Subject: Enclosed diesel generator set for site power

Hello,

We supply power to building sites and pumping stations where the mains is missing or fails. We need an enclosed diesel generator set, 300 a year.

It must give 180 kVA for as long as the site needs it and 200 kVA for an hour, at 0.8 power factor, 415 V three-phase with neutral, 50 Hz. It should run 24 hours at three-quarters load without refuelling.

It stands outdoors in rain and in air up to 40 °C. People work beside it, so we want no more than 75 dB(A) at 7 m. Running with its doors shut, it must fit a bay 3.8 m long, 1.3 m wide and 2.5 m high. With a full tank it may weigh 4.5 t. Sites lift it on a single crane hook, or from either side with forklift tines 150 x 50 mm that spread to 1 m between centres.

Up to 60 L of oil and coolant leaking from the engine must stay inside the set until we drain it. The oil check, filters and batteries must be reachable without tools, and the set must lock.

The engine is already on contract: a six-cylinder turbocharged diesel, 183 kW at 1,500 rev/min, 24 V. Its housing is SAE J617 No. 2 (447.7 mm bore, twelve M10 on 466.7 mm). Its flywheel is SAE J620 size 11.5 (352.4 mm recess, eight M10 on 333.4 mm, seat 39.6 mm inside the housing face).

We are aiming at a works cost of £24,000 a set, engine included. Our shop fabricates steel and winds electrical machines. It has no press big enough for body panels and no bench for aligning shafts.

Regards,
Purchasing

# The design

## What the load asks of engine and copper

200 kVA at 0.8 is 160 kW. With about 12 kW lost in the alternator and 6 kW in the cooling fan (both estimates), the engine gives 178 kW of its 183. Its torque is 9,549 x 183 / 1,500 = 1,165 N m. At 1,500 rev/min, 50 Hz needs four poles.

The current is 200,000 / (1.732 x 415) = 278 A. I size the electrical path for 306 A, which is 220 kVA, and fit a 320 A four-pole breaker.

At about 34 L/h, 24 hours takes 816 L. The worst lift is with a full tank: about 2,796 kg dry, 913 kg of fuel and nearly 60 kg of oil and coolant, so 37 kN on the hook.

## Where fuel, silencer and hook go

Radiator, engine, alternator and control cabinet stand in line, which keeps the sheet width to 1,100 mm.

| Choice | Taken | Alternative | Why it loses |
|---|---|---|---|
| Fuel | Tank as the base | Upright tank at one end | 816 L fits in 0.31 m of length at 1.3 x 2.0 m. But 685 kg of fuel some 1.8 m from the hook shifts the balance by 0.43 m as it burns. The base tank shifts it by 0.06 m |
| Silencer | Upright, in the space after the radiator | Lying on the roof | 2,035 + 400 = 2,435 mm, leaving 65 mm for supports and outlet |
| Lifting | One eye on an arch through the canopy | Slings from the base corners | Slings bear on the roof edges unless every site carries a spreader |
| Alternator drive | One bearing, discs bolted to the flywheel | Two bearings and a coupling | Its shafts need aligning, and there is no bench |
| Enclosure | Folded sheet | Pressed panels | There is no press for them |

## A base that is tank, beam and drip tray

The tank is 3,092 x 952 x 387 mm inside, or 1,139 L, filled to 1,087 L. The suction tube stops 21 mm above the floor and leaves 62 L, so about 1,025 L is usable.

Hung from the middle, the longer end is a 1.77 m cantilever at 10.9 kN/m: 17 kN m. The two 4 mm tank sides alone, 465 mm high, have a section modulus of 288 cm³, so they see 59 MPa. At the front fork opening, where a drain hole also cuts them, 10.4 kN m on 165 cm³ is 63 MPa.

Two fork channels pass under the tank, 182 x 66 mm inside and 908 mm apart. Kerbs across the tank's lid turn the engine bay's floor into a tray of about 290 L, with a plugged drain.

## One hook

The lifting eye stands 68 mm behind mid-length, over the balance point with a full tank. Above its 56 mm hole, 27 mm of 20 mm plate shears at 37,000 / (2 x 27 x 20) = 34 MPa.

The beam under it is a folded 8 mm channel welded to a 10 mm plate. Taking the pull as a point load, 18.5 kN x 435 mm = 8.0 kN m on about 84 cm³ is 96 MPa, so S355 has room. Uprights of 100 x 40 x 5 hollow section carry the pull down to the skid.

## Joining the alternator without alignment

A cast adaptor fits the engine housing with a 447.6 mm spigot. Three 1.5 mm spring-steel discs centre the rotor in the flywheel. Each of the eight M10 bolts carries 1,165 / 0.1667 / 8 = 874 N. The single rear bearing has 2 mm of axial room.

Engine and alternator, about 1,340 kg, sit on four rubber mounts rated at 500 kg each; the average is 335 kg, and the split between front and rear is to be weighed.

## Air through, noise held back

The estimated flow is 4 m³/s. Air enters through four louvre banks with 0.70 m² of slots and passes lined sound traps. It leaves through 0.34 m² in the roof and 0.29 m² in the front panel. The roof alone would mean 11.8 m/s; both together give 6.3 m/s, and just over a quarter of the pressure loss there.

Most walls, doors and roofs have 40 mm foam. Near the silencer it is melamine, for the heat. A bright sheet stands between silencer and tank.

## Live parts

The output bars are 30 x 5 mm: 306 / 150 = 2.0 A/mm², and 3.2 A/mm² beside an 11 mm hole. A screwed shield and an insulating barrier close their compartment. Gland plates for single-phase cables are aluminium, so no steel ring closes round one phase.

## How 300 a year are made

The cost aim decides the material: mostly mild steel under powder coat. Of the pieces we make, only those on or near the hot exhaust are stainless. Laser and brake need no tools of their own. All four side doors share one size.

| Pieces | Material | Process | What it asks of the shape |
|---|---|---|---|
| Skid and tank | S235, mostly 3 to 10 mm | Laser and brake, bars and tubes sawn, MAG weld, powder coat | Flat plates and simple folds |
| Canopy, doors, louvres, cabinet | Mostly DC01, 2 mm | Laser, brake, weld, powder coat | Flanges stop short of corners |
| Lifting arch | S355 | Saw, laser, brake, weld | Continuous weld runs |
| Exhaust and silencer | Stainless 304 | Laser, roll, tube bending, TIG weld | Plain tubes and discs |
| Alternator frame | S235 | Roll, weld, stress relieve, bore | Seats bored in line after welding |
| Adaptor, end bracket, bearing carrier | Cast iron | Sand cast, turn | 1.5° draft |
| Shaft, hub | C45 | Turn; shaft seats ground | Stepped diameters |
| Drive discs | Spring steel | Laser, grind | Rim and bore ground in a pack |
| Cores | Electrical steel M400-50A | Stamp, stack, grind | One lamination shape per core |
| Windings | Copper | Wind, impregnate | Room for end turns |
| Bars | Copper ETP | Laser, tin; incoming bars bent | Flat where possible |
| Linings | Foam | Rout or saw | Straight slabs |

The main bought parts are the engine, cooling pack, air cleaner, mounts, breaker, controller, batteries, hinges, latches, hoses, bellows and fasteners.

## Building it from the base up

1. Weld and coat the skid; fit plugs, mounts, centre posts, arch uprights and batteries.
2. Build the alternator, bolt it to the engine and lower the pair onto its mounts.
3. Fit air cleaner, cooling pack, guards, bulkhead, silencer and exhaust pipe.
4. Fit and wire the cabinet.
5. Fit side walls, lifting beam, roofs, front panel and side doors, then wire the outside stop and fit the control end.
6. Fill and load-test.

## Check against the brief

| Target | Verdict |
|---|---|
| 180 kVA continuous, 200 kVA for an hour | 180 kVA takes about 144 + 12 + 6 = 162 kW of the 183. 200 kVA isn't shown: 178 kW leaves under 3%, on estimated losses. Measure alternator loss and fan power, and have the engine maker confirm 183 kW in 40 °C air, before release; winding temperature to be tested |
| 415 V, 50 Hz | Four poles give 50 Hz; voltage regulation to be tested |
| 24 h at three-quarters load | Met: 1,025 / 34 = 30 h |
| 3.8 x 1.3 x 2.5 m | Met: 3,435 mm over the door buffer, 1,172 mm over the door holders, 2,223 mm with the rain cap open |
| 4.5 t fuelled | Met by estimate: 3.8 t; to be weighed |
| Single hook | Eye and beam hold by the sums above; the whole arch with its bolts and welds to be proof-tested |
| Forklift | Tines fit: 182 x 66 mm pockets, 908 mm apart, one on each side of the balance point; loaded lift to be tested |
| 60 L of leaks held | Met: about 290 L |
| Service without tools, locking | Met: side doors reach oil, filters and batteries, the fuel filters by reaching in behind the centre post; all five doors lock |
| 40 °C air, rain, 75 dB(A) | To be tested |
| SAE faces | Met: 447.6 mm spigot in the 447.7 mm bore, twelve bolts on 466.7 mm; 352.3 mm discs in the 352.4 mm recess, eight bolts on 333.4 mm, seated 39.6 mm inside the housing face |
| £24,000 | Not costed: bought parts, material and shop hours are to be priced before release; served by folded mild steel, shared door sizes and an alternator wound in-house |

Weak spots, of which I accept the first two:

- With an empty tank the set hangs a few degrees rear down.
- The radiator cap is under a screwed roof hatch, and the silencer is behind the front panel.
- Four short voltage-sensing leads have no fuse before their breaker. They are kept apart, but this one stays open: either fuses go in at the incoming bars, or the leads must be shown to meet IEC 61439-1 for unprotected conductors.

## A stop outside the locked door, and a breaker that trips on earth leakage

The emergency stop behind the control door is out of reach when the set runs locked. A second one therefore stands outside, on the rear panel beside that door, 1.5 m above the ground and clear of the door when it is open. The two are wired in series, so either cuts fuel and starter.

The alternator sustains little current into a short circuit, because its regulator is fed from the stator. The value is to be tested, and site protection set for it. On overcurrent alone, an earth fault could therefore leave the main breaker closed and metalwork on site live. So the breaker also has an earth-leakage release, which sees such a fault because the neutral is earthed ahead of it. Set to 0.5 A, it holds metalwork that is earthed through up to 100 ohms to 0.5 x 100 = 50 V. That it still trips at the voltage a fault leaves is to be tested.

design.py (build123d, millimetres) builds the pieces and their assembly, and ends with product, the parts list, where each made piece names the folder of its shop programs. Its other words: bodies: what moves as one, the first standing still; joins: how the copies of a body hold; joints: a tree, each at 0 in the pose drawn; stops: copies that meet at the end of a range; couples: gears, screws, belts and cables; followers: pushed along until they touch; order: each copy with the way it comes from, and how far; show: about six seconds of the product at work; yearly: how many are made in a year; spec: the ratings, loads, sizes and flows of such a product; drives: what moves each axis; harnesses: wires and cables with their ends, holds and runs, cut to length. Part 1 of 15:

FILE: design.py
"""Enclosed diesel generator set: 200 kVA prime, 220 kVA standby, 415 V, 50 Hz.

The radiator is at the front (-x), the control door at the rear (+x), the left side is -y.
"""
import math
from collections import defaultdict, namedtuple
from functools import cache

from build123d import *


# ---- Main sizes
Row = namedtuple("Row", "count pitch middle", defaults=[0])
LENGTH, WIDTH = 3400, 1100
END_X, SIDE_Y = LENGTH / 2, WIDTH / 2
SKID_H, WALL_H, ROOF_H = 620, 1300, 115
EAVE_Z = SKID_H + WALL_H
LIFT_X = 68
SHEET, PLATE = 2, 4
RELIEF = 2 * SHEET + 1  # a flange stops this short of a corner
CLEARANCE = {3: 3.4, 4: 4.5, 5: 5.5, 6: 6.6, 8: 9, 10: 11, 12: 13.5, 16: 17.5}  # ISO 273, medium
HEX = {4: (7, 2.8, 3.2), 5: (8, 3.5, 4.7), 6: (10, 4, 5.2), 8: (13, 5.3, 6.8), 10: (16, 6.4, 8.4),
       12: (18, 7.5, 10.8), 16: (24, 10, 14.8)}  # across flats, head, nut
WASHER = {6: (6.4, 12, 1.6), 8: (8.4, 16, 1.6), 10: (10.5, 20, 2), 12: (13, 24, 2.5), 16: (17, 30, 3)}
PAN_HEAD = {3: (5.6, 2.4), 4: (8, 3.1), 5: (9.5, 3.7), 6: (12, 4.6)}
BUTTON_HEAD = {8: (17.8, 1.5, 13.2, 4.4, 5)}  # ISO 7380-2: flange, its thickness, dome, high, key
PITCH = {3: 0.5, 4: 0.7, 5: 0.8, 6: 1, 8: 1.25, 10: 1.5, 12: 1.75, 16: 2}
CLINCH_D, CLINCH_H, CLINCH_HOLE = 11, 4, 8.7  # M6
RIVET_HOLE = 3.3
WELD_NUT = {10: (17, 8), 12: (19, 10), 16: (24, 13)}  # DIN 929: across flats, high
FLANGE_HEAD, FLANGE_NUT = {8: (17.9, 8.1), 10: (21.8, 9.2), 12: (26, 11.5), 16: (34.5, 14.4)}, {8: (17.9, 8), 12: (26, 12)}  # DIN 6921 and DIN 6923: flange, high
LOCK_NUT_H = {4: 5, 5: 6.2, 6: 7, 8: 9.2, 10: 11.4}  # with nylon insert
CONICAL_WASHER = {10: (10.5, 23, 2.5), 12: (13, 29, 3)}  # DIN 6796, as tightened
WASHERS = {"Washer": WASHER, "Conical washer": CONICAL_WASHER}
WELD_STUD_D, WELD_STUD_L, WELD_STUD_COLLAR = 6, 37, (14, 25)  # earth stud; its collar brings the nut within reach over the lining
G34_D, G34_PITCH = 26.44, 1.814  # G3/4, ISO 228
TIE_SLOT_L, TIE_SLOT_W = 7, 3  # a cable tie passes through a pair of slots

# ---- Skid and tank
RAIL_H, RAIL_W = 145, 74
RAIL_Z = SKID_H - RAIL_H
FRAME_X = END_X - PLATE  # inside of the end plates
RECESS = 70  # the tank's wall stands this far behind the rail
TANK_Y = SIDE_Y - RECESS
INNER_Y = TANK_Y - PLATE
RUNNER_W, RUNNER_T, RUNNER_R, TOE = 80, 10, 15, 100
KNEE_X = END_X - TOE - RUNNER_T * math.tan(math.radians(22.5))  # where the runner's upper face turns up
ANCHOR_X, ANCHOR_D = 1400, 18  # holding-down bolts
CORNER_X, CORNER_W = 1636, 112
CORNER_SLOT, CORNER_SLOT_Z, CORNER_HOLE, CORNER_HOLE_Z = (54, 140), 306, 62, 148
RIB_T, RIB_INSET, RIB_NOTCH, RIB_NOTCH_Z, RIB_NOTCH_R = 10, 2, (25, 100), (150, 355), 8
RIB_GAP = 206
RIB_X = (-938, LIFT_X - RIB_GAP / 2, LIFT_X + RIB_GAP / 2, 938)
LASHING_D, LASHING_Z, LASHING_INSET = 25, 250, 25
FORK_X, FORK_W, FORK_H, FORK_GUSSET_TIP = (-318, 590), 190, 70, 6
FLOOR_Z = RUNNER_T + FORK_H
TANK_X0, TANK_X1 = -1660, 1440  # 1139 L of room for 1087 L of fuel
TANK_X, TANK_L = (TANK_X0 + TANK_X1) / 2, TANK_X1 - TANK_X0
TANK_H = RAIL_Z - FLOOR_Z - 2 * PLATE
BAFFLE_X, BAFFLE_T = (-880, -100, 670), 3
BAFFLE_CORNER_D, BAFFLE_HOLE_D, BAFFLE_HOLES = 120, 150, Row(3, 280)
END_PLATE_Z, END_FLANGE = 160, 60
CABLE_SLOT_W, CABLE_SLOT_Z0, CABLE_SLOT_Z1 = 400, 397, 510
TROUGH_BOLT_Y, TROUGH_BOLT_Z, TROUGH_L, TROUGH_EAR, TROUGH_EDGE = 222, (392, 565), 200, (210, 238), 15
CLEAT_L, CLEAT_W, CLEAT_H, CLEAT_R, CLEAT_BOLT_Y, CLEAT_X = 390, 36, 18, 4, 170, END_X - 28
EARTH_Y, EARTH_Z, EARTH_STUD = -416, 180, (12, 30)
PORT_X, PORT_Z = (-583, -501, -107, 441, 500), 552  # radiator, block and oil drains; remote fill and overflow
TANK_PLUG_Z = 115
SOCKET_D, SOCKET_L, SOCKET_FLANGE, SOCKET_HOLE = 38, 26, 50, 28
FILLER_AT, FILLER_D, FILLER_BORE, FILLER_H = (-230, -385), 80, 68, 200  # M80 x 3
FILLER_PITCH, FILLER_THREAD, FILLER_RELIEF, FILLER_RELIEF_D, FILLER_CHAMFER = 3, 20, 6, 75.6, 2
GAUGE_AT, BREATHER_AT = (240, -385), (-560, 370)
DIP_TUBE_AT = ((-10, -300), (60, -300))  # engine supply and return
TANK_STUB_AT = (PORT_X[3], -200)  # remote fill
# the overflow passes 40 L/min before the fuel rises to the breather; the fill line gives 28 at 1 bar
OVERFLOW_AT, OVERFLOW_D, OVERFLOW_WALL, OVERFLOW_R, OVERFLOW_DROP, OVERFLOW_PLAY = (PORT_X[4], -410), 30, 2, 60, 106, 0.2
FLOOR_DRAIN_X, DRAIN_PLATE_L, DRAIN_PLATE_W = 1000, 70, RECESS - 2 * PLATE  # empties the engine bay's floor, under the right rail
FUEL_TUBE_D, FUEL_TUBE_WALL, FUEL_TUBE_TOP, TUBE_COLLAR_D = 12, 1.5, 40, 36
DIP_TUBE_L, TANK_STUB_L = 370, 20  # below the lid
HOSE_D, HOSE_TAIL_L, COUPLING_GRIP, COUPLING_L = 19, 32, 18, 30  # fuel and drain hoses
BEAM_W, BEAM_T, BEAM_L, BEAM_Z = 120, 5, 1080, 590  # cross beams
BEAM_H = BEAM_Z - RAIL_Z - PLATE
DECK_LAP, DECK_LIP = 20, 60  # under the cabinet

# ---- Canopy
FLANGE, FLANGE_BOLT = 50, 28  # foot and head flanges; their bolts, from the outer face
JAMB, LIP = 44, 22  # depth of the sealing lip, and its reach into the opening
POST_W, OPENING_W, OPENING_H = 144, 706, 1148
FRONT_JAMB_X, REAR_JAMB_X = LIFT_X - POST_W / 2 - OPENING_W, LIFT_X + POST_W / 2 + OPENING_W
FRONT_PANEL_L, REAR_PANEL_L = END_X + FRONT_JAMB_X, END_X - REAR_JAMB_X
HEADER_H = WALL_H - OPENING_H
WRAP = 80  # the side panels turn this far round the corners
END_PANEL_W = WIDTH - 2 * WRAP - 2
END_SCREW_Y, END_SCREW_Z = 440, (50, 350, 650, 950, 1250)
STRIP_L, STRIP_W, STRIP_T, STIFFENER_W, STIFFENER_D = WALL_H - 20, 72, 5, 30, 86
PANEL_BOLT_INSET, OPENING_BOLT_PITCH, HEADER_BOLT_PITCH = 70, 480, 70
SILL_H, SILL_BOLT = 30, 60
DOOR_GAP, DOOR_D, DOOR_LIP = 5, 40, 20
DOOR_W, DOOR_H = OPENING_W - 2 * DOOR_GAP, 1135
DOOR_Z = OPENING_H - DOOR_GAP - DOOR_H
END_DOOR_W, END_DOOR_H, END_DOOR_Z = 600, 1030, 139
END_OPENING_W, END_OPENING_H = END_DOOR_W + 2 * DOOR_GAP, END_DOOR_H + 2 * DOOR_GAP
SEAL_W, SEAL_T, SEAL_LAP = 20, 6, 3  # hollow, and squeezed to 4 by the door
HINGE_D, HINGE_L, HINGE_PROUD, HINGE_LEAF = 14, 114, 8, 4.5
HINGE_SCREW_Y, HINGE_SCREW_Z, HINGE_PIN_D, HINGE_PIN_L = 20, (14, 43), 8, 35
HINGE_Z, END_HINGE_Z = (103, 720, 1055), (230, 791, 1075)
Latch = namedtuple("Latch", "w h inset")  # flange; centre from the opening's edge
SIDE_LATCH, END_LATCH = Latch(160, 106, 110), Latch(140, 86, 187)
LATCH_Z, END_LATCH_Z, LATCH_FLANGE_T = 580, 588, 3
LATCH_RIM, LATCH_PAN, LATCH_PIVOT, LATCH_PIVOT_Y, LATCH_STUD, LOCK_X, LOCK_D = 13, 24, 25, 8, 7, -8, 18
LATCH_SWING, FINGER_L, FINGER_W, FINGER_T = 30, 27, 22, 6  # of the paddle
BOLT_X, BOLT_W, BOLT_H, BOLT_NECK = (-52, 10), 32, 18, 16  # the latch's spring bolt, from the paddle's pivot
BOLT_TRAVEL = FINGER_L * math.sin(math.radians(LATCH_SWING))
STRIKER_L, STRIKER_T, STRIKER_REACH, STRIKER_W = 300, 5, 12, 40
PAWL_H, PAWL_T, PAWL_BITE, PAWL_Y, PAWL_SCREW, PAWL_SCREW_X = 16, 12, 11, JAMB + SHEET + STRIKER_T, 5, (-42, -12)
PAWL_BEVEL, PAWL_RAMP, PAWL_RAMP_ANGLE = 12, 2.5, 20
GUIDE_X, GUIDE_W, GUIDE_H, GUIDE_FOOT, GUIDE_T, GUIDE_PLAY = 135, 100, 78, 25, 3, 0.5  # of the control door's long pawl
HOLDER_REACH, HOLDER_Z, DOOR_SWING = 578, 35, 176.5  # peg and socket meet with the door folded back
BUFFER_Y, BUFFER_Z, END_DOOR_SWING = 405, 228, 171.5
WINDOW_W, WINDOW_H, WINDOW_Z, WINDOW_RIM, GLASS_T = 350, 232, 942, 7, 4
RATING_W, RATING_H, RATING_T, RATING_Y, RATING_Z, RATING_RIVET_PITCH = 112, 75, 1, -380, 1020, (84, 61)
Louvre = namedtuple("Louvre", "w h z pitch blades")
DOOR_LOUVRE, PANEL_LOUVRE = Louvre(504, 370, 107, 75, 5), Louvre(606, 494, 74, 72, 7)
PANEL_LOUVRE_X = 388  # from the jamb
BLADE_T, BLADE_RISE, BLADE_LIP, LOUVRE_LAP, CAGE_D = 2, 48, 12, 8, 54
GUTTER_H, DRAIN_SLOT, DRAIN_PITCH, DRAIN_Z = 12, (30, 6), 366, 4
CAGE_COLUMNS, CAGE_WEB, CAGE_SLOT, CAGE_PITCH = 4, 5, 10, 13
LINING_T, LINING_MARGIN, LINING_FOOT, LINING_GAP, LINING_R = 40, 36, 50, 6, 6
SOUND_TRAP_D, SOUND_TRAP_LAP, SOUND_TRAP_STRAP = 195, 14, 25  # air leaves each trap on all four sides: 0.75 m2 in all
STRAP_X, STRAP_Z, END_STRAP_Z, STRAP_DROP, STRAP_L, STRAP_NOTCH = -55, 1085, 620, 300, 350, (60, 150)  # the doors' earth straps
ROOF_CHAMFER = 35
FRONT_ROOF_L, REAR_ROOF_L = END_X + LIFT_X - POST_W / 2, END_X - LIFT_X - POST_W / 2
FRONT_ROOF_X, REAR_ROOF_X = FRONT_ROOF_L / 2 - END_X, END_X - REAR_ROOF_L / 2
SCUPPER_X, SCUPPER_Z, SCUPPER_W, SCUPPER_H = -1447, 38, 60, 32
BOW_W, BOW_H, BOW_L, FRONT_BOW_X = 50, 30, 980, -1085
OUTLET_X, OUTLET_L, OUTLET_W = -1400, 530, 940  # cooling air outlet
OUTLET_SLOT, OUTLET_COLUMNS, OUTLET_ROWS, TAIL_GAP, TAIL_PLAIN = (61, 16), Row(8, 66), Row(47, 20), 10, (98, 78)  # 0.35 m2
END_OUTLET_X, END_OUTLET_Z, END_OUTLET_W, END_OUTLET_H = 158, 690, 520, 1120  # beside the silencer
END_OUTLET_SLOT, END_OUTLET_FIELDS, END_OUTLET_COLUMNS, END_OUTLET_ROWS = (32, 12), Row(2, 282), Row(6, 37), Row(64, 17)  # 0.29 m2
OUTLET_TRAP_D, OUTLET_TRAP_RIM, OUTLET_TRAP_WINDOWS = 170, 20, Row(3, 365)
HATCH_X, HATCH_L, COVER_LAP, COVER_R, ROOF_OPENING_R = -965, 130, 28, 8, 10  # over the radiator cap
BULKHEAD_X, BULKHEAD_Y, BULKHEAD_BOLT_Y, BULKHEAD_BOLTS = -1070, 498, 480, Row(3, 520, SKID_H + WALL_H / 2)
LIFT_PLATE_T, LIFT_BEAM_W, LIFT_BEAM_H, LIFT_BEAM_L, LIFT_BEAM_T, LIFT_BEAM_R = 10, 124, 80, 940, 8, 18
TRENCH_BOLTS, SEALANT_W = Row(3, 380), 8  # the roof caps on the lifting plate
EYE_T, EYE_HOLE, EYE_R, EYE_Z = 20, 56, 55, 55
EYE_W, EYE_SHOULDER, EYE_CROWN, EYE_CROWN_R, EYE_SLOT_PLAY = 320, 8, 64, 50, 0.5
UPRIGHT_W, UPRIGHT_D, UPRIGHT_T, UPRIGHT_Y = 100, 40, 5, 478
ARCH_PLATE_W, ARCH_PLATE_T, ARCH_SOLE_T, ARCH_PLATE_Y, ARCH_BOLT_X, ARCH_BOLT_Y = 124, 15, 20, (-67, 26), 30, 43
ARCH_ANCHOR_W, ARCH_ANCHOR_T, WEB_SNIPE, WELD_VENT_D, WELD_VENT_Z = 65, 25, 6, 6, 30
LIFT_NEWTONS = 37000  # the set with a full tank
UPRIGHT_L = WALL_H - LIFT_PLATE_T - ARCH_PLATE_T - ARCH_SOLE_T - SHEET

# ---- Engine, from the flywheel housing's face and the crank axis
SAE_X, CRANK_Z = 350, 920
SAE_BORE, SAE_SPIGOT, SAE_CIRCLE, SAE_FLANGE = 447.7, 447.6, 466.7, 489  # SAE J617 housing no. 2
DISC_D, DISC_CIRCLE, DISC_X = 352.4, 333.4, -39.6  # SAE J620 flywheel 11.5
BLOCK_X0, BLOCK_X1, CRANKCASE_Y, CRANKCASE_Z, BARREL_Y, DECK_Z, HEAD_Z = -990, -130, 170, 110, 125, 370, 500
CYLINDER_X = [-892.5 + 133 * k for k in range(6)]
JOURNAL_D, HOUSING_D, HOUSING_PAD_Z, ROCKER_H = 100, 496, 265, 95
MOUNT_X, MOUNT_Y, MOUNT_H, MOUNT_HOLES = (-410, 800), 260, 60, 140
FOOT_Z, FOOT_T, FOOT_W, FOOT_R, FOOT_TOE, FOOT_TOP = BEAM_Z + MOUNT_H, 12, 140, 20, 50, 55
FOOT_BOLTS, FOOT_BOLT_Z = (80, 90), -15
GUSSET_T, GUSSET_TIP, FOOT_GUSSET, FOOT_GUSSET_PITCH = 6, 12, (120, 175), 120
PUMP_Y, PUMP_Z, STARTER_Y, STARTER_Z = -215, 215, 235, -20
FILTER_HEAD_X, FILTER_HEAD_Y, FILTER_HEAD_Z, FUEL_FILTER_X, OIL_FILTER_AT = -390, -270, 350, (-330, -220), (-610, 235)
LIFT_PUMP_X, PUMP_ELEMENTS, INJECTOR_Z, INJECTOR_PIPE_Z, INJECTOR_PIPE_STEP = -780, Row(6, 36, -825), 475, 445, 13
ROCKER_BOLTS, ROCKER_BOLT_Y, PAN_BOLTS, PAN_BOLT_Y = Row(6, 120, -500), 26, Row(9, 100, -560), 153
FAN_RISE, CHARGER_Y, CHARGER_ARM = 330, 270, 40
TIMING_CASE_Y, FAN_BRACKET_Y, FAN_BRACKET_Z = 150, 60, 390
CRANK_PULLEY, FAN_PULLEY, CHARGER_PULLEY, BELT_W, BELT_T = 180, 160, 72, 22, 4
FAN_BELT_X, CHARGER_BELT_X, FAN_X = -1075, -1043, -1145
IDLER_AT, IDLER_PULLEY, IDLER_PIN, IDLER_SLIDE_W = (110, 180), 70, 20, 50
TIMING_CASE_X = BLOCK_X0 - 35
MANIFOLD_Y, MANIFOLD_Z, MANIFOLD_D, RISER_X = 190, 450, 62, -460
ENGINE_KW, ENGINE_RPM = 183, 1500
ENGINE_NM = round(9549 * ENGINE_KW / ENGINE_RPM)

# ---- Cooling, intake and exhaust
FAN_Z, FAN_D, FAN_TIP_GAP, FAN_CIRCLE, FAN_WEB_T, COOLING_BLADES = CRANK_Z + FAN_RISE, 750, 12, 50, 5, 8
RADIATOR_MOUNT_D, RADIATOR_MOUNT_H, RADIATOR_MOUNT_STUD, RADIATOR_MOUNT_THREAD = 50, 20, 25, 10
RADIATOR_FOOT_Y, RADIATOR_SIDE_W, RADIATOR_SEAL, RADIATOR_SEAL_FREE = 450, 26, 9, 14
RADIATOR_FOOT_L, RADIATOR_FOOT_W, RADIATOR_FOOT_T, RADIATOR_STAYS = 100, 54, 8, (880, 700)
RADIATOR_AIRWAYS, COOLER_AIRWAYS, CORE_LAP = Row(54, 15), Row(50, 18), 9
CORE_X1, COOLER_X1 = 105, 170  # from the bulkhead
CORE_W, CORE_Z0, CORE_Z1 = 820, -490, 460  # from the fan's axis
COOLER_FRAME, COOLER_TANK_W, COOLER_HEAD = 20, 60, 90
CORE_Z = (CORE_Z0 + CORE_Z1) / 2
# shroud and guard reach down to the core's foot: 20 under the crank's damper
SHROUD_W, SHROUD_H, SHROUD_Z, SHROUD_D = CORE_W, CORE_Z1 - CORE_Z0 - COOLER_FRAME, CORE_Z - COOLER_FRAME / 2, 100
SHROUD_FLANGE, SHROUD_BOLTS = 34, (860, 600)
GUARD_X, GUARD_D, GUARD_T, GUARD_FLANGE = -651, 181, 2, 24  # the guards' back lies within the front doors' openings
GUARD_SCREW_PITCH, GUARD_SCREW_INSET, GUARD_SPLIT = (620, 600), 15, 1
GUARD_SLOT, GUARD_PITCH, GUARD_SLOT_X, GUARD_PLAIN = 8, 11, (-147, -14), 110  # ISO 13857: slots of 8 stand 20 or more from what turns; 0.5 m2 are open
HOOD_GAP, HOOD_LINK_GAP = 32, 16  # the belt guards round the timing case and the charger's link; the engine rocks 6 there
HOOD_SLOT_L, HOOD_COLUMNS, HOOD_ROWS = 88, Row(4, 93, 198), Row(79, GUARD_PITCH, SHROUD_Z)  # belt guards, from the fan's axis
CASE_GUARD_T, CASE_GUARD_PLAY, CASE_GUARD_LAP, CASE_GUARD_R = 3, 1.5, 28, 40
CASE_GUARD_SCREWS = {-1: ((160, -80), (311, 215), (30, 398)), 1: ((160, -80), (136, 160), (30, 398))}  # left and right: off the middle, over the crank
WATER_D, CHARGE_D, INTAKE_D, HOSE_WALL, HOSE_LAP = 50, 76, 100, 5, 35
TOP_HOSE = [(-600, 60, 1505), (-600, 60, 1760), (-955, 60, 1760)]
BOTTOM_HOSE, BOTTOM_HOSE_R, HOSE_R = [(-600, 250, 975), (-600, 250, 700), (-955, 250, 700)], 75, 110
EXHAUST_Y, TURBO_Z, TURBINE_X, COMPRESSOR_X = 290, 1600, -170, 100  # the turbocharger's two mouths
CHARGE_Y, CHARGE_Z, COUPLER_L = 402, 1750, 90
HUMP_GAP, HUMPS, HUMP_W, HUMP_H = 80, Row(2, 36), 30, 8  # the hump hoses take the engine's rocking, 10 at the cooler
CHARGE_WALL, CHARGE_R, BEAD_D, BEAD_L = 3, 152, 80, 8
CHARGE_X0, HOT_PIPE_X1, COLD_PIPE_X1, COLD_PIPE_DROP = -775, -110, -210, 280
HOT_PIPE_Y, HOT_PIPE_ANGLE, HOT_PIPE_LEG = 440, 10, 130  # the hot pipe is set out, and passes the bellows' jacket at 36
CLEANER_X, CLEANER_D, CLEANER_FOOT, CLEANER_BRACKET_T = 400, 260, 140, 6
CLEANER_WEB_X, CLEANER_BRACKET_W, CLEANER_BRACKET_R, CLEANER_SOLE, CLEANER_SHELF = 330, 170, 8, 100, 135
CLEANER_SOLE_BOLTS, CLEANER_SHELF_BOLTS, CLEANER_BANDS = (-82, -42), (45, 115), 110  # bolts from the web
EXHAUST_D, EXHAUST_WALL, EXHAUST_R, LAGGING_T = 101.6, 3.6, 203, 14
EXHAUST_FLANGE, EXHAUST_FLANGE_T, EXHAUST_CIRCLE, GASKET_T, BELLOWS_L = 134, 10, 145, 2, 400
ELBOW_LEG, EXHAUST_SLOPE, EXHAUST_TOP_Z, SILENCER_FLANGE_Z, PIPE_PLAY = 70, 25, 1895, 1531, 0.4
BELLOWS_D, BELLOWS_FOLDS, FLAP_PIVOT = 120, Row(34, 10, BELLOWS_L / 2), (-72, 8)
JACKET_T, JACKET_LAP, JACKET_START = 16, 30, 20  # over the bellows and the pipe's lagging; clear of the turbine's bolts
SILENCER_X, SILENCER_D, SILENCER_Z, SILENCER_L, SILENCER_END_T, SILENCER_PORT = -1395, 400, 660, 800, 3, 95
SILENCER_BAFFLE_Z, SILENCER_RIM, SILENCER_DRAIN_Y = (240, 540), 4, -160
SILENCER_HOLE_D, SILENCER_HOLES = 36, {95: Row(5, 50), 145: Row(3, 50)}  # rows on each side of the pipes
STAND_L, STAND_W, STAND_SPAN, STAND_BOLT_PITCH, STANDS = 360, 100, 260, 320, Row(2, 260, SILENCER_X)
TANK_SHIELD, TANK_SHIELD_T = (480, 440), 1.5
INLET_X, TAIL_X, TAIL_Z = SILENCER_X + SILENCER_PORT, SILENCER_X - SILENCER_PORT, 2090
INLET_L, TAIL_L, PERFORATION_D, PERFORATION_Z, PERFORATIONS = 730, 1050, 12, (-160, -200, -240), 8
HANGER_W, HANGER_T, HANGER_REACH, U_BOLT_D, U_BOLT_LEG, PIPE_GAP = 150, 3, 21, 8, 70, 5
PIPE_GROWTH, U_BOLT_SPAN = 12, 123  # the hot silencer lifts the pipe 10 off its hanger; the U bolt only guides it
HANGER_H, HANGER_D, HANGER_NOTCH, HANGER_BOLT_PITCH, HANGER_BOLT_Z = 45, 35, (24, 50), 60, -22
CLOSING_W, CLOSING_SCREW_PITCH, CLOSING_SCREW_Z = 180, 150, 75
HEAT_SHIELD_L, HEAT_SHIELD_W, HEAT_SHIELD_H, HEAT_SHIELD_X = 740, 240, 45, -1040
HOT_GUARD_H, HOT_GUARD_D, HOT_GUARD_Y, HOT_GUARD_PITCH, HOT_GUARD_RIM = 90, 85, 250, 20, 18
HOT_GUARDS = {"Front": (-725, 440, 200), "Rear": (-305, 220, 60)}  # each side of the manifold's riser: middle, length, bolt pitch
SCROLL_X0, SCROLL_X1, SCROLL_D, SCROLL_R, TURBINE_NECK_D, TURBINE_FOOT = 50, 120, 200, 30, 108, (50, 76)

# ---- Alternator, from the flywheel housing's face
DISC_T, DISCS, HUB_CIRCLE, CLAMP_RING_T = 1.5, 3, 124, 6
HUB_BOLTS, DISC_BOLTS, SAE_BOLTS, RING_BOLTS, DIODES, VENTS = 8, 8, 12, 8, 6, 6
HUB_X = DISC_X + DISCS * DISC_T
HUB_SEAT, FAN_SEAT, CORE_SEAT, EXCITER_SEAT, RECTIFIER_SEAT = 80, 85, 100, 70, 65
DISC_RIM, DISC_BORE = DISC_D - 0.1, HUB_SEAT + 0.1
ROTOR_FAN_X, ROTOR_FAN_L, ROTOR_FAN_D = 65, 70, 400
HUB_X1 = ROTOR_FAN_X  # the hub shuts the fan in against its shoulder
HUB_D, HUB_FLANGE_L, HUB_NECK_D, HUB_FILLET, HUB_CHAMFER = 170, 50, 125, 4, 1
FAN_BOSS_D, FAN_PLATE_X, FAN_PLATE_T, FAN_BLADES, FAN_EYE_D = 128, 5, 8, 11, 250
ADAPTOR_L, DRUM_D, DRUM_BORE, CAST_FLANGE_T = 160, 436, 420, 14
DRAFT, CAST_FILLET, FLOOR_FILLET, CAST_WALL, SPIGOT_L, SPIGOT_PLAY, THROAT_D = 1.5, 4, 6, 10, 5, 0.05, 340
VENT_X, VENT_L, VENT_W, SCREEN_T, SCREEN_W, SCREEN_ANGLE = 80, 96, 170, 1.5, 108, 179
SCREEN_SLOT, SCREEN_SLOTS, SCREEN_SCREWS = (90, 7.5), Row(53, 3), Row(2, 172)  # pitches in degrees
FRAME_L, FRAME_D, RING_D, RING_T, RING_CIRCLE = 600, 510, 564, 16, 536
BRACKET_X = ADAPTOR_L + FRAME_L
SOLE_L, SOLE_W, SADDLE_PITCH, SADDLE_Y, SADDLE_TOE, SADDLE_HORN = 620, 190, 150, 295, 20, (235, -120)
SADDLE_HEEL = 80
SLING_X, SLING_W, SLING_TOP_W, SLING_H, SLING_R, SLING_HOLE, SLING_Z = 420, 80, 68, 75, 30, 32, 40  # the frame's lifting lug
STACK_X, STACK_L, STATOR_D, STATOR_BORE, AIR_GAP = 265, 380, 493, 310, 2
REGISTER_D, SHOULDER_D = 494, 489  # the frame's bore before and behind the core's seat
SLOTS, SLOT_W, SLOT_R0, SLOT_R1, SLOT_MOUTH, END_TURN, END_TURN_D = 48, 11, 159, 189, 3.5, 75, 410
LINER_T, LINER_CUFF, WEDGE_T = 0.3, 6, 2.5
AIR_DUCTS, AIR_DUCT_W, AIR_DUCT_DEEP = 12, 96, 18.5  # with the rotor's gaps 0.026 m2: 0.5 m3/s at 19 m/s
PRIME_AMPS, SLOT_CONDUCTORS, STATOR_PATHS, FIELD_AMPS, FIELD_TURNS = 278, 12, 4, 44, 115
POLES, POLE_W, SHOE_W, YOKE_R, SHOE_R, YOKE_FLAT = 4, 100, 170, 72, 118, 95
WRAP_T, WRAP_FOOT, WRAP_HEAD, WRAP_CUFF, FORMER_T = 0.5, 13, 44, 6, 6  # the poles' insulation
COIL_W, COIL_TOP = POLE_W + 2 * WRAP_T, SHOE_R - WRAP_T
COIL_FOOT, COIL_BUILD, COIL_TAPER = YOKE_R + WRAP_T, 39, 30
TIE_BAR_W, TIE_BAR_T, TIE_BAR_PLAY = 50, 10, 0.2
SUPPORT_R0, SUPPORT_R1, SUPPORT_STEM, SUPPORT_L, SUPPORTS = 97, 145, 18, 60, Row(2, 150)
SPACER_D, SPACER_WALL, SPACER_HOLE = 12, 1.5, 12.2
DAMPER_D, DAMPER_R, DAMPER_PITCH, DAMPERS, DAMPER_PLATE_T = 8, 141, 18, 3, 4  # pitch in degrees; bars to a pole
POLE_L, END_TURN_REACH = STACK_L + 2 * DAMPER_PLATE_T, WRAP_CUFF + FORMER_T + COIL_BUILD
WRAP_L = POLE_L + 2 * WRAP_CUFF
CORE_COAT = 0.2  # epoxy powder on both exciter cores: their insulation to the windings
EXCITER_X, EXCITER_L, EXCITER_D, EXCITER_BORE, EXCITER_POLES, EXCITER_SLOTS = 790, 50, 290, 192, 12, 36
EXCITER_POLE_W, RECTIFIER_X, RECTIFIER_T, DIODE_PLATE_T, DIODE_CIRCLE, LEAD_CIRCLE = 20, 864, 8, 8, 164, 96
EXCITER_YOKE_D, EXCITER_SHOE_W, EXCITER_SHOE_T, EXCITER_COIL_R, EXCITER_COIL_BUILD = 256, 36, 6, 124, 12
MAGNETS, MAGNET_R, MAGNET_W, MAGNET_T, MAGNET_PLAY = 2, 110, 16, 3, 0.2  # in two opposite poles of the exciter
ARMATURE_GAP, ARMATURE_SLOT_R, ARMATURE_SLOT_W, ARMATURE_MOUTH, ARMATURE_END_TURN, LEAD_HOLE = 0.7, (70, 92), 6, 2.5, 16, 12
DIODE_PLATE_D, DIODE_PLATE_BORE, DIODE_PLATE_GAP, DIODE_STUD = 186, 92, 14, 11
PLATE_BOLTS = Row(2, 120)  # degrees, on the varistors' circle
CARRIER_D, PHASE_HOLE, PHASE_CIRCLE, EXCITER_AMPS, EXCITER_OHMS = 188, 8, 152, 2.5, 13.2
VARISTOR_CIRCLE, VARISTOR_PITCH, VARISTOR_T = 114, 26, 7
CIRCLIP_X, CIRCLIP_T, CIRCLIP_W, CIRCLIP_GROOVE_D, CIRCLIP_GROOVE_W = RECTIFIER_X + RECTIFIER_T, 2.5, 6.3, 62, 2.65  # DIN 471, for 65
BEARING_X, BEARING_BORE, BEARING_D, BEARING_W, BEARING_FLOAT = 900, 50, 110, 27, 2  # 6310-2RS C3, greased for life
SPIDER_X, SPIDER_T, SPIDER_D, SPIDER_SEAT, SPIDER_CIRCLE, SPIDER_BOLTS = BEARING_X + BEARING_W + BEARING_FLOAT, 10, 370, 284, 344, 4  # bearing carrier
SPOKES, SPOKE_W, SPIDER_WINDOW, SPIDER_WINDOW_R, SPIDER_LIP_D = 3, 40, (144, 248), 8, 100
COVER_X, COVER_T, COVER_D, COVER_CIRCLE = SPIDER_X + SPIDER_T, 3, 290, 266
BOSS_D, BOSS_X, O_RING_GROOVE_D, O_RING_GROOVE_W = 134, BEARING_X - 6, 115, 4
COLLAR_D, COLLAR_L, LEAD_IN, UNDERCUT, SHAFT_FILLET = 112, 20, (2, 1), (3, 0.6), 2  # lead-in, undercut: long, off the diameter
CENTRE_D, CENTRE_SINK, CENTRE_L = 6.3, 13.2, 14
SHRINK_FIT = 0.09  # interference of hub, fan, rectifier and all four cores
Step = namedtuple("Step", "start end d ground")  # from a shaft end toward the collar; ground seats have their interference
DRIVE_STEPS = [Step(DISC_X, HUB_X1, HUB_SEAT + SHRINK_FIT, True), Step(HUB_X1, ROTOR_FAN_X + ROTOR_FAN_L, FAN_SEAT + SHRINK_FIT, True),
               Step(ROTOR_FAN_X + ROTOR_FAN_L, STACK_X - COLLAR_L, 95, False)]
TAIL_STEPS = [Step(BEARING_X + BEARING_W, BEARING_X, BEARING_BORE + 0.01, True), Step(BEARING_X, BEARING_X - 20, 60, False),
              Step(BEARING_X - 20, RECTIFIER_X, RECTIFIER_SEAT + SHRINK_FIT, True), Step(RECTIFIER_X, EXCITER_X, EXCITER_SEAT + SHRINK_FIT, True),
              Step(EXCITER_X, STACK_X + STACK_L, 85, False), Step(STACK_X + STACK_L, STACK_X, CORE_SEAT + SHRINK_FIT, True)]
Key = namedtuple("Key", "x seat w h length deep")  # ISO 773 form A
HUB_KEY, FAN_KEY = Key(8, HUB_SEAT, 22, 14, 56, 9), Key(100, FAN_SEAT, 22, 14, 56, 9)
CORE_KEY, EXCITER_KEY = Key(STACK_X + STACK_L / 2, CORE_SEAT, 28, 16, 200, 10), Key(EXCITER_X + 27, EXCITER_SEAT, 20, 12, 40, 7.5)
KEYS = (HUB_KEY, FAN_KEY, CORE_KEY, EXCITER_KEY)
DOWEL_D, DOWEL_L, DOWEL_ROOM, DOWEL_PITCH = 12, 20, 2, 240  # through the frame into the stator core: they take the torque of a short circuit
LEAD_WINDOW, LEAD_WINDOW_X, LEAD_WINDOW_R, PLINTH_L, PLINTH_W = (60, 220), 80, 15, 240, 260
BOX_X, BOX_L, BOX_W, BOX_H, BOX_LIFT = 605, 270, 380, 160, 8  # terminal box
BOX_TIE_X, BOX_TIE_Y, BOX_TIE_SPAN, BOX_POST_PITCH, REGULATOR_Z = (15, -70), 108, 9, 290, 85
BOX_LID_SKIRT, BOX_SCREW_PITCH, BOX_SCREW_Z = 28, 180, 145
POLE_PITCH = 48  # of studs, glands and the breaker's poles
LUG_D, LUG_L, LUG_W, LUG_T = 22, 55, 31, 4.5  # tube lug 150 mm2, M12
STUD_X, STUD_BOARD_W, STUD_BOARD_L, STUD_BOARD_T, STUD_BOARD_R, INSULATOR_H = -40, 44, 330, 15, 6, 35
LUG_RISE = STUD_BOARD_T + FLANGE_NUT[12][1] + LUG_T
GLAND_PLATE, GLAND_PLATE_T, BOX_GLAND_Z = (260, 84), 3, SHEET + INSULATOR_H + LUG_RISE + LUG_D / 2
GLAND_SCREWS, GLAND_WINDOW, POWER_GLAND, SMALL_GLAND, GLAND_PLAY = (236, 60), (202, 52), 32, 25, 0.3  # M32 and M25, EN 60423
BOARD_T, BOARD_HOLE, BOARD_HOLE_INSET, STANDOFF_D, STANDOFF_L, PLUG_PITCH = 1.6, 3.2, 5, 4.2, 10, 5.08
REGULATOR_BOARD, RELAY_BOARD = (140, 100), (160, 100)
RELAY_PLUGS = {"J1": (55, ("+24V", "+24V", "0V", "0V")), "J3": (-57, ("TRIP", "0V", "CRANK", "0V", "FUEL")),  # middle, nets
               "J2": (-4.6, ("FUEL_ON", "CRANK_ON", "TRIP_ON", "0V", "0V", "KEY", "KEY", "KEY", "STOP", "STOP", "FUSED"))}
RELAY_LOADS = {"FUEL": 2, "CRANK": 4, "TRIP": 1.5}  # amps

# ---- Cabinet, from its back and the deck; batteries
CABINET_X, CABINET_D, CABINET_W, CABINET_H, CABINET_FLOOR_T = 1400, 253, 670, 1200, 4
CABINET_BOLTS, CABINET_BOLT_X, CABINET_RIM, CABINET_HOOD = (130, 560), 135, 5, 40
CABLE_WELL, CABLE_WELL_X, CABLE_WELL_R = (56, 380), 76, 15
WELL_PLATE, WELL_SCREWS, SHIELD_SILL_GAP = (94, 430), (76, 410), 2
GROMMET_HOLE, GROMMET_LIP, GROMMET_ROOM, EARTH_ENTRY_Y, EARTH_CABLE_D, LEAD_ENTRY_AT = 32, 3, 44, -165, 16, (180, -220)
PANEL_X, PANEL_W, PANEL_Z0, PANEL_Z1, PANEL_T = 25, 410, 90, 1150, 3
PANEL_FLANGE, PANEL_FIXINGS, PANEL_WINDOW = 35, (450, 960), (260, 70)
BAR_W, BAR_T, BAR_HOLES, OUTPUT_PITCH = 30, 5, (15, 45), 80  # holes from the bar's end, DIN 43673
BREAKER_Z, BREAKER_W, BREAKER_H, BREAKER_D, BREAKER_TERMINAL = 470, 198, 257, 103, 112
BREAKER_PIVOT, BREAKER_THROW, BREAKER_NOSE, BREAKER_SCREWS = 80, 30, 100, (2 * POLE_PITCH, 170)
BAR_END_Z, BAR_POST_Z, TRANSFORMER_Z, INCOMER_Z, INCOMER_L = 130, 212, 255, 680, 55
EARTH_BAR_Y, EARTH_BAR_Z, EARTH_BAR_L, EARTH_LUG_PITCH = -180, 250, 260, 45
TRANSFORMER_SCREW_PITCH, SECONDARY_PITCH, TRIP_PITCH, DIN_SLOT_PITCH, DUCT_SCREW_PITCH, DUCT_SLOT_PITCH = 44, 12, 8, 25, 300, 10
CABLE_Z, LOOM_Y, LOOM_Z = INCOMER_Z + LUG_D / 2, 275, 765
DIN_Z, DIN_L, DIN_H, DIN_T, DUCT_Z, DUCT_W, DUCT_WALL, RELAY_Z = 865, 400, 7.5, 1, 975, 60, 2, 1092
DUCT_LID_T, LID_SKIRT, LID_CATCH, LID_BEAD = 1.5, 7, 4, 0.7
Module = namedtuple("Module", "poles pitch width height shoulder nose")  # on the rail
RAIL_UNITS = {"Rail terminal": Module(12, 6.2, 76, 52, 28, 40), "Sensing breaker": Module(4, 17.8, 71.2, 86, 44, 64),
              "Miniature breaker": Module(2, 17.8, 35.6, 86, 44, 64), "Battery charger": Module(2, 17.8, 70, 90, 44, 60)}
RAIL_ROW = (("Rail terminal", -150), ("Rail terminal", 4), ("Battery charger", 158))
MCB_AT, MCB_RAIL_L, MCB_WINDOW = (-132, 955), 150, (145, 46)  # the small breakers stand forward, and are worked through the fascia
MCB_ROW = (("Sensing breaker", -36), ("Miniature breaker", 18), ("Miniature breaker", 54))
MCB_BRACKET_Y, MCB_BRACKET_Z, MCB_BRACKET_H, MCB_BRACKET_D, MCB_BRACKET_FOOT, MCB_BRACKET_ARM = -75, 913, 50, 150, 35, 108
MCB_BRACKET_SCREWS, MCB_BRACKET_STEP = (21, 30), 95  # from the web, pitch; room for the duct's lid
BARRIER_X, BARRIER_Z, BARRIER_D, BARRIER_W, BARRIER_T, BARRIER_PLAY, BARRIER_SCREW_AT, LEDGE_Y = 67, 735, 118, 496, 5, 1, (100, 236), 222
BARRIER_NOTCH, BARRIER_LEAD_HOLE, BARRIER_LEAD_AT = 18, 8, (9, -28)  # for the transformers' loom, and for a sensing lead beside each pole
ENTRY_H, SECONDARY_H, TRIP_AT = 16, 64, (50, 30)
TIE_Y, TIE_Z, TIE_SPAN = 170, (430, 660), 11
CONTROLLER_BACK, CONTROLLER_CUT_OUT, CONTROLLER_STUDS, CONTROLLER_KEYS = 42, (159, 99), (170, 110), Row(5, 31)
DEVICE_BACK, DEVICE_HOLE = 45, 22.5  # IEC 60947-5-1
CONTROLLER_PLUGS = {"control": (10, 35, 28), "senders": (10, -35, 28), "volts": (7, 35, -28), "amps": (6, -35, -28)}  # pins, place
FASCIA_X, FASCIA_Z0, FASCIA_Z1, FASCIA_W, FASCIA_SCREW_Y = 230, 780, 1165, 556, 266
SHIELD_X, SHIELD_Z0, SHIELD_Z1 = PANEL_X + BREAKER_D + SHEET, 90, 775
FASCIA_SCREW_PITCH, SHIELD_SCREW_PITCH, COVER_RAIL = 300, 500, (22, 83)
COVER_STUD_AT = {"Fascia": (-200, 1090), "Shield": (220, 260)}  # earth studs on their backs
CONTROLLER_AT, CONTROLLER_W, CONTROLLER_H = (105, 985), 180, 120
ALARM_AT, STOP_AT, KEY_AT = (115, 887), (170, 885), (228, 952)
OUTSIDE_STOP_AT = (-400, 900)  # on the control panel, on the latch's side: the open door leaves it free
SHELF_L, SHELF_W = FASCIA_X - SHIELD_X + 2 * SHEET, (CABINET_W - FASCIA_W) / 2 - SHEET - 1  # beside the shield's top
BREAKER_LUG, BREAKER_SCREW_WELL, TRANSFORMER_FOOT = 6, 11, (26, 6)  # the foot's screws off the middle, and its thickness
BATTERY_L, BATTERY_W, BATTERY_H, BATTERY_PITCH, BATTERY_POST = 353, 175, 190, 353, (145, 58)  # EN 50342 L5
TRAY_X, TRAY_Y, TRAY_T, TRAY_H, TRAY_L, TRAY_PLAY = 80, 345, 3, 30, 790, 0.5
TIE_ROD_X, TIE_ROD_L, TIE_ROD_PROUD, HOLD_DOWN_Y, HOLD_DOWN_H = 380, 195, 14, (-22, 15), 25
ISOLATOR_X, ISOLATOR_Y, ISOLATOR_Z = 600, 310, 700
ISOLATOR_D, ISOLATOR_BACK, ISOLATOR_FLANGE_T, ISOLATOR_SCREWS, ISOLATOR_STUD_PITCH = 56, 35, 6, (54, 54), 32
ISOLATOR_BRACKET_W, ISOLATOR_BRACKET_T, ISOLATOR_FOOT, ISOLATOR_HEAD = 110, 6, 60, 50
POST_Z, POST_D, CLAMP_STUD_X, CLAMP_H = BATTERY_H - 19, {"Plus": 19.5, "Minus": 17.9}, 28, 20  # EN 50342 posts, taper 1 in 9
BOOT_L, BOOT_W, BOOT_H, BOOT_WALL, BOOT_GRIP = 90, 42, 41, 2, 6
CONDUIT_BORE, CONDUIT_D, CLIP_W, CLIP_T, CLIP_REACH = 13, 18, 13, 1.5, 19
FRAME_CLIP_ANGLES, HOUSING_CLIPS = (45, -45), ((-25, 60), (-60, -60), (-25, -125))  # along the axis, degrees from the top
BLOCK_CLIP_X, BLOCK_CLIP_Z, FILTER_CLIP_Z, HEAD_CLIP_AT, ROCKER_CLIP_X, ROCKER_CLIP_Y = (-340, -470), 40, 225, (-115, 420), (-380, -740), -2
FUSE_Z, FUSE_FOOT_T, FUSE_TAB_PITCH, FRAME_EARTH_AT = 265, 3, 14, (850, -285)


# ==== Sketches. They lie in (u, v): (y, z) across X, (x, z) across Y, (x, y) across Z.

X, Y, Z = Vector(1, 0, 0), Vector(0, 1, 0), Vector(0, 0, 1)
AXES = {"X": (Plane.YZ, X), "Y": (Plane.XZ, Y), "Z": (Plane.XY, Z)}


def rounded_line(points, radii, closed):
    """A wire through the points, with each corner rounded by its radius."""
    corners = []
    for k, (p, r) in enumerate(zip(points, radii)):
        if not r:
            corners.append((p,))
            continue
        a, b = (points[k - 1] - p).normalized(), (points[(k + 1) % len(points)] - p).normalized()
        half = math.acos(a.dot(b)) / 2
        run = r / math.tan(half)
        corners.append((p + a * run, p + (a + b).normalized() * (r / math.sin(half) - r), p + b * run))
    edges = []
    for k, corner in enumerate(corners):
        if (k or closed) and (corners[k - 1][-1] - corner[0]).length > 1e-6:
            edges.append(Edge.make_line(corners[k - 1][-1], corner[0]))
        if len(corner) == 3:
            edges.append(Edge.make_three_point_arc(*corner))
    return Wire(edges)


def outline(*corners):
    """A closed sketch through corners (u, v) or (u, v, radius)."""
    if sum(a[0] * b[1] - a[1] * b[0] for a, b in zip(corners, corners[1:] + corners[:1])) < 0:
        corners = corners[::-1]
    return Face(rounded_line([Vector(*c[:2]) for c in corners], [c[2] if len(c) > 2 else 0 for c in corners], True))


def rect(u0, u1, v0, v1, r=0):
    return outline((u0, v0, r), (u1, v0, r), (u1, v1, r), (u0, v1, r))


def centred(w, h, u=0, v=0, r=0):
    return rect(u - w / 2, u + w / 2, v - h / 2, v + h / 2, r)


def disc(d, u=0, v=0):
    return Face(Wire.make_circle(d / 2, Plane((u, v, 0))))


def pierced(sketch, *openings):
    return Face(sketch.outer_wire(), [o.outer_wire() for o in openings])


def ring(outside, bore, u=0, v=0):
    return pierced(disc(outside, u, v), disc(bore, u, v))


def on_circle(d, count, start=0):
    """Points evenly spaced on a pitch circle."""
    angles = [math.radians(start + 360 * k / count) for k in range(count)]
    return [(d / 2 * math.cos(a), d / 2 * math.sin(a)) for a in angles]


def hexagon(flats, u=0, v=0):
    return outline(*[(u + a, v + b) for a, b in on_circle(flats / math.cos(math.pi / 6), 6)])


def around(sketch, count, start=0):
    """A polar pattern of a sketch."""
    return [Rot(0, 0, start + 360 * k / count) * sketch for k in range(count)]


def row(count, pitch, middle=0):
    return [middle + pitch * (k - (count - 1) / 2) for k in range(count)]


def corners_of(w, h, u=0, v=0):
    return [(a, b) for a in row(2, w, u) for b in row(2, h, v)]


def sheet_section(path, t, r):
    """The section of a bent sheet: the metal lies left of the path, with inside radius r at every bend."""
    points = [Vector(*p) for p in path]
    normals = [Z.cross(b - a).normalized() for a, b in zip(points, points[1:])]
    face, back = [], []
    for p, before, after in zip(points, normals[:1] + normals, normals + normals[-1:]):
        turn = before.cross(after).Z
        radii = (0, 0) if abs(turn) < 1e-9 else (r + t, r) if turn > 0 else (r, r + t)
        q = p + (before + after) * (t / (1 + before.dot(after)))
        face.append((p.X, p.Y, radii[0]))
        back.append((q.X, q.Y, radii[1]))
    return outline(*face, *back[::-1])


def drafted(d, depth):
    """The diameter of a cast bore at a depth under its mouth; a negative depth gives that of a boss."""
    return d - 2 * depth * math.tan(math.radians(DRAFT))


# ==== Features. Each works on the part that is being built.

def pad(axis, start, end, *sketches, mode=Mode.ADD):
    """Extrudes sketches along an axis, from start to end."""
    plane, way = AXES[axis]
    seat = Location(way * min(start, end)) * plane.location
    extrude([seat * s for s in sketches], amount=abs(end - start), dir=way, mode=mode)


def pocket(axis, start, end, *sketches):
    pad(axis, start, end, *sketches, mode=Mode.SUBTRACT)


def fold(axis, start, end, path, t=SHEET, r=None):
    """A bent sheet whose bend lines run along the axis."""
    pad(axis, start, end, sheet_section(path, t, r or t))


def turned(axis, *profile, at=(0, 0, 0), mode=Mode.ADD):
    """Revolves corners (along the axis, diameter[, radius]) about the axis through 'at'."""
    way = AXES[axis][1]
    plane = Plane(at, x_dir=way, z_dir=X if axis == "Z" else Z)
    revolve(plane.location * outline(*[(c[0], c[1] / 2, *c[2:]) for c in profile]), Axis(at, way), mode=mode)


def piped(points, d, r, bore=0, mode=Mode.ADD):
    """Sweeps a rod or tube through the points, with bends of radius r."""
    points = [Vector(p) for p in points]
    path = rounded_line(points, [0, *[r] * (len(points) - 2), 0], False)
    start = Plane(points[0], z_dir=points[1] - points[0])
    sweep(start.location * (ring(d, bore) if bore else disc(d)), path, mode=mode)


def seats_in(piece, joint, part=None):
    """Where a joint's screws pass through a piece, in the piece's own frame."""
    box, fastening = (part or BuildPart._get_context().part).bounding_box(), FASTENINGS[joint]
    found = {}
    for seat in [copy.inverse() * s for copy in PLACES[piece] for s in fastening.seats]:
        head, tip = seat.position, (seat * Pos(0, 0, -fastening.length)).position
        if all(min(a, b) < hi and max(a, b) > lo for a, b, lo, hi in zip(head, tip, box.min, box.max)):
            found[tuple(round(v, 1) for v in head)] = seat
    return list(found.values())


def bolt_holes(piece, *joints, d=None, past=0):
    """Clearance holes for the screws of these joints."""
    for joint in joints:
        fastening = FASTENINGS[joint]
        hole = disc(d or CLEARANCE[fastening.d])
        extrude([seat * hole for seat in seats_in(piece, joint)], amount=-fastening.length - past, mode=Mode.SUBTRACT)


def tapped_holes(piece, *joints):
    """Threads, drawn at the major diameter, three pitches past the screws' tips."""
    for joint in joints:
        bolt_holes(piece, joint, d=FASTENINGS[joint].d, past=3 * PITCH[FASTENINGS[joint].d])


def clinch_holes(piece, *joints):
    bolt_holes(piece, *joints, d=CLINCH_HOLE)


def other_hand(shape):
    with BuildPart() as part:
        add(shape)
        mirror(about=Plane.YZ, mode=Mode.REPLACE)
    return part.part

def sender(piece, length=0):
    """A sender's or solenoid's body with its socket, Deutsch DT, 2 pins."""
    if length:
        extrude(SOCKETS[piece] * disc(26), amount=-length)
    extrude(SOCKETS[piece] * centred(11.4, 16.4), amount=-14.2, mode=Mode.SUBTRACT)
    extrude([SOCKETS[piece] * Pos(x, 0, -2) * disc(1.6) for x in row(2, 4.5)], amount=-13)


def terminal_stud(seat, d):
    extrude(seat * disc(d), amount=2.2 * d)


def spade_tab(seat):
    """DIN 46244, 6.3 x 0.8"""
    extrude(seat * Pos(0, 0, -1) * centred(6.3, 0.8), amount=9)


# ==== Where every copy stands, and where the screws go

PLACES = defaultdict(list)
FASTENINGS = {}
Fastening = namedtuple("Fastening", "d length grip seats screws washers nuts clinch_nuts")


def at(x=0, y=0, z=0, spin=0):
    return Location((x, y, z), (0, 0, spin))


def facing(point, way, across=None):
    """A place whose z points along way."""
    return Plane(point, x_dir=across or (Y if abs(way.X) > 0.9 else X), z_dir=way).location


def both_sides(x, y, z):
    """On the left and on the right; the piece's +y points inward."""
    return [at(x, -y, z), at(x, y, z, 180)]


def place(piece, *locations):
    """Adds copies of a piece, and gives their names."""
    first = len(PLACES[piece]) + 1
    PLACES[piece] += locations
    return [f"{piece}-{first + k}" for k in range(len(locations))]


def fasten(joint, kind, d, length, seats, washer=False, nut=None, clinch=None, nut_kind=None, washer_kind="Washer"):
    """A screwed joint. Seats lie on the work, z outward; nut or clinch is the grip down to that kind of nut.
    The set shakes: nuts lock by an insert, a pinched thread, teeth or a conical washer; plain nuts and tapped holes get medium-strength thread locker."""
    lift = WASHERS[washer_kind][d][2] if washer else 0
    nut_kind = nut_kind or {"Flange bolt": "Flange nut", "Exhaust bolt": "Exhaust nut"}.get(kind, "Lock nut")
    behind = [s * Pos(0, 0, -(nut or clinch or 0)) * Rot(180, 0, 0) for s in seats]
    FASTENINGS[joint] = Fastening(
        d, length - lift, nut or 0, seats,
        place(f"{kind} M{d}x{length}", *[s * Pos(0, 0, lift) for s in seats]) if kind else [],
        place(f"{washer_kind} M{d}", *seats) if washer else [],
        place(f"{nut_kind} M{d}", *behind) if nut else [],
        place(f"Clinch nut M{d}", *behind) if clinch else [])


# ---- Skid and tank
place("Runner", *both_sides(0, SIDE_Y, 0))
place("Tank side", *[at(0, y, 0) for y in row(2, TANK_Y + INNER_Y)])
place("Fork channel", *[at(x, 0, RUNNER_T) for x in FORK_X])
place("Fork gusset", *[p for c in FORK_X for x in row(2, FORK_W + PLATE, c) for p in both_sides(x, SIDE_Y, RUNNER_T)])
place("Tank pan", at(TANK_X, 0, FLOOR_Z))
place("Tank baffle", *[at(x, 0, FLOOR_Z + PLATE) for x in BAFFLE_X])
place("Tank lid", at(0, 0, RAIL_Z))
place("Left rail", at(0, -SIDE_Y, RAIL_Z))
place("Right rail", at(0, SIDE_Y, RAIL_Z, 180))
place("Rib", *[p for x in RIB_X for p in both_sides(x, SIDE_Y, 0)])
place("Lashing bar", *both_sides(LIFT_X, SIDE_Y - LASHING_INSET, LASHING_Z))
place("Corner post A", at(CORNER_X, -SIDE_Y), at(-CORNER_X, SIDE_Y, 0, 180))
place("Corner post B", at(-CORNER_X, -SIDE_Y), at(CORNER_X, SIDE_Y, 0, 180))
REAR_END, FRONT_END = at(END_X, 0, SKID_H, 90), at(-END_X, 0, SKID_H, -90)
place("Rear skid plate", REAR_END)
place("Front skid plate", FRONT_END)
place("Mount beam", *[at(x, 0, BEAM_Z) for x in MOUNT_X])
place("Radiator beam", at(BULKHEAD_X + BEAM_W / 2, 0, BEAM_Z))
place("Silencer beam", *[at(x, 0, BEAM_Z) for x in row(*STANDS)])
place("Cabinet deck", at(CABINET_X, 0, SKID_H))
place("Arch anchor", *both_sides(LIFT_X, SIDE_Y - RAIL_W + ARCH_ANCHOR_W / 2, SKID_H - PLATE - ARCH_ANCHOR_T / 2))
place("Anchor web", *[p for x in RIB_X[1:3] for p in both_sides(x, SIDE_Y, RAIL_Z)])
place("Filler neck", at(*FILLER_AT, RAIL_Z))
place("Filler cap", at(*FILLER_AT, RAIL_Z + FILLER_H))
place("Dip tube", *[at(*p, RAIL_Z) for p in DIP_TUBE_AT])
place("Tank stub", at(*TANK_STUB_AT, RAIL_Z))
place("Overflow pipe", at(*OVERFLOW_AT, PORT_Z))
place("Front kerb", at(BULKHEAD_X - SHEET, 0, RAIL_Z))
place("Rear kerb", at(CABINET_X - DECK_LAP, 0, RAIL_Z))
place("Tube collar", *PLACES["Dip tube"], *PLACES["Tank stub"])
RAIL_PORTS = [facing((x, -SIDE_Y, PORT_Z), -Y) for x in PORT_X]
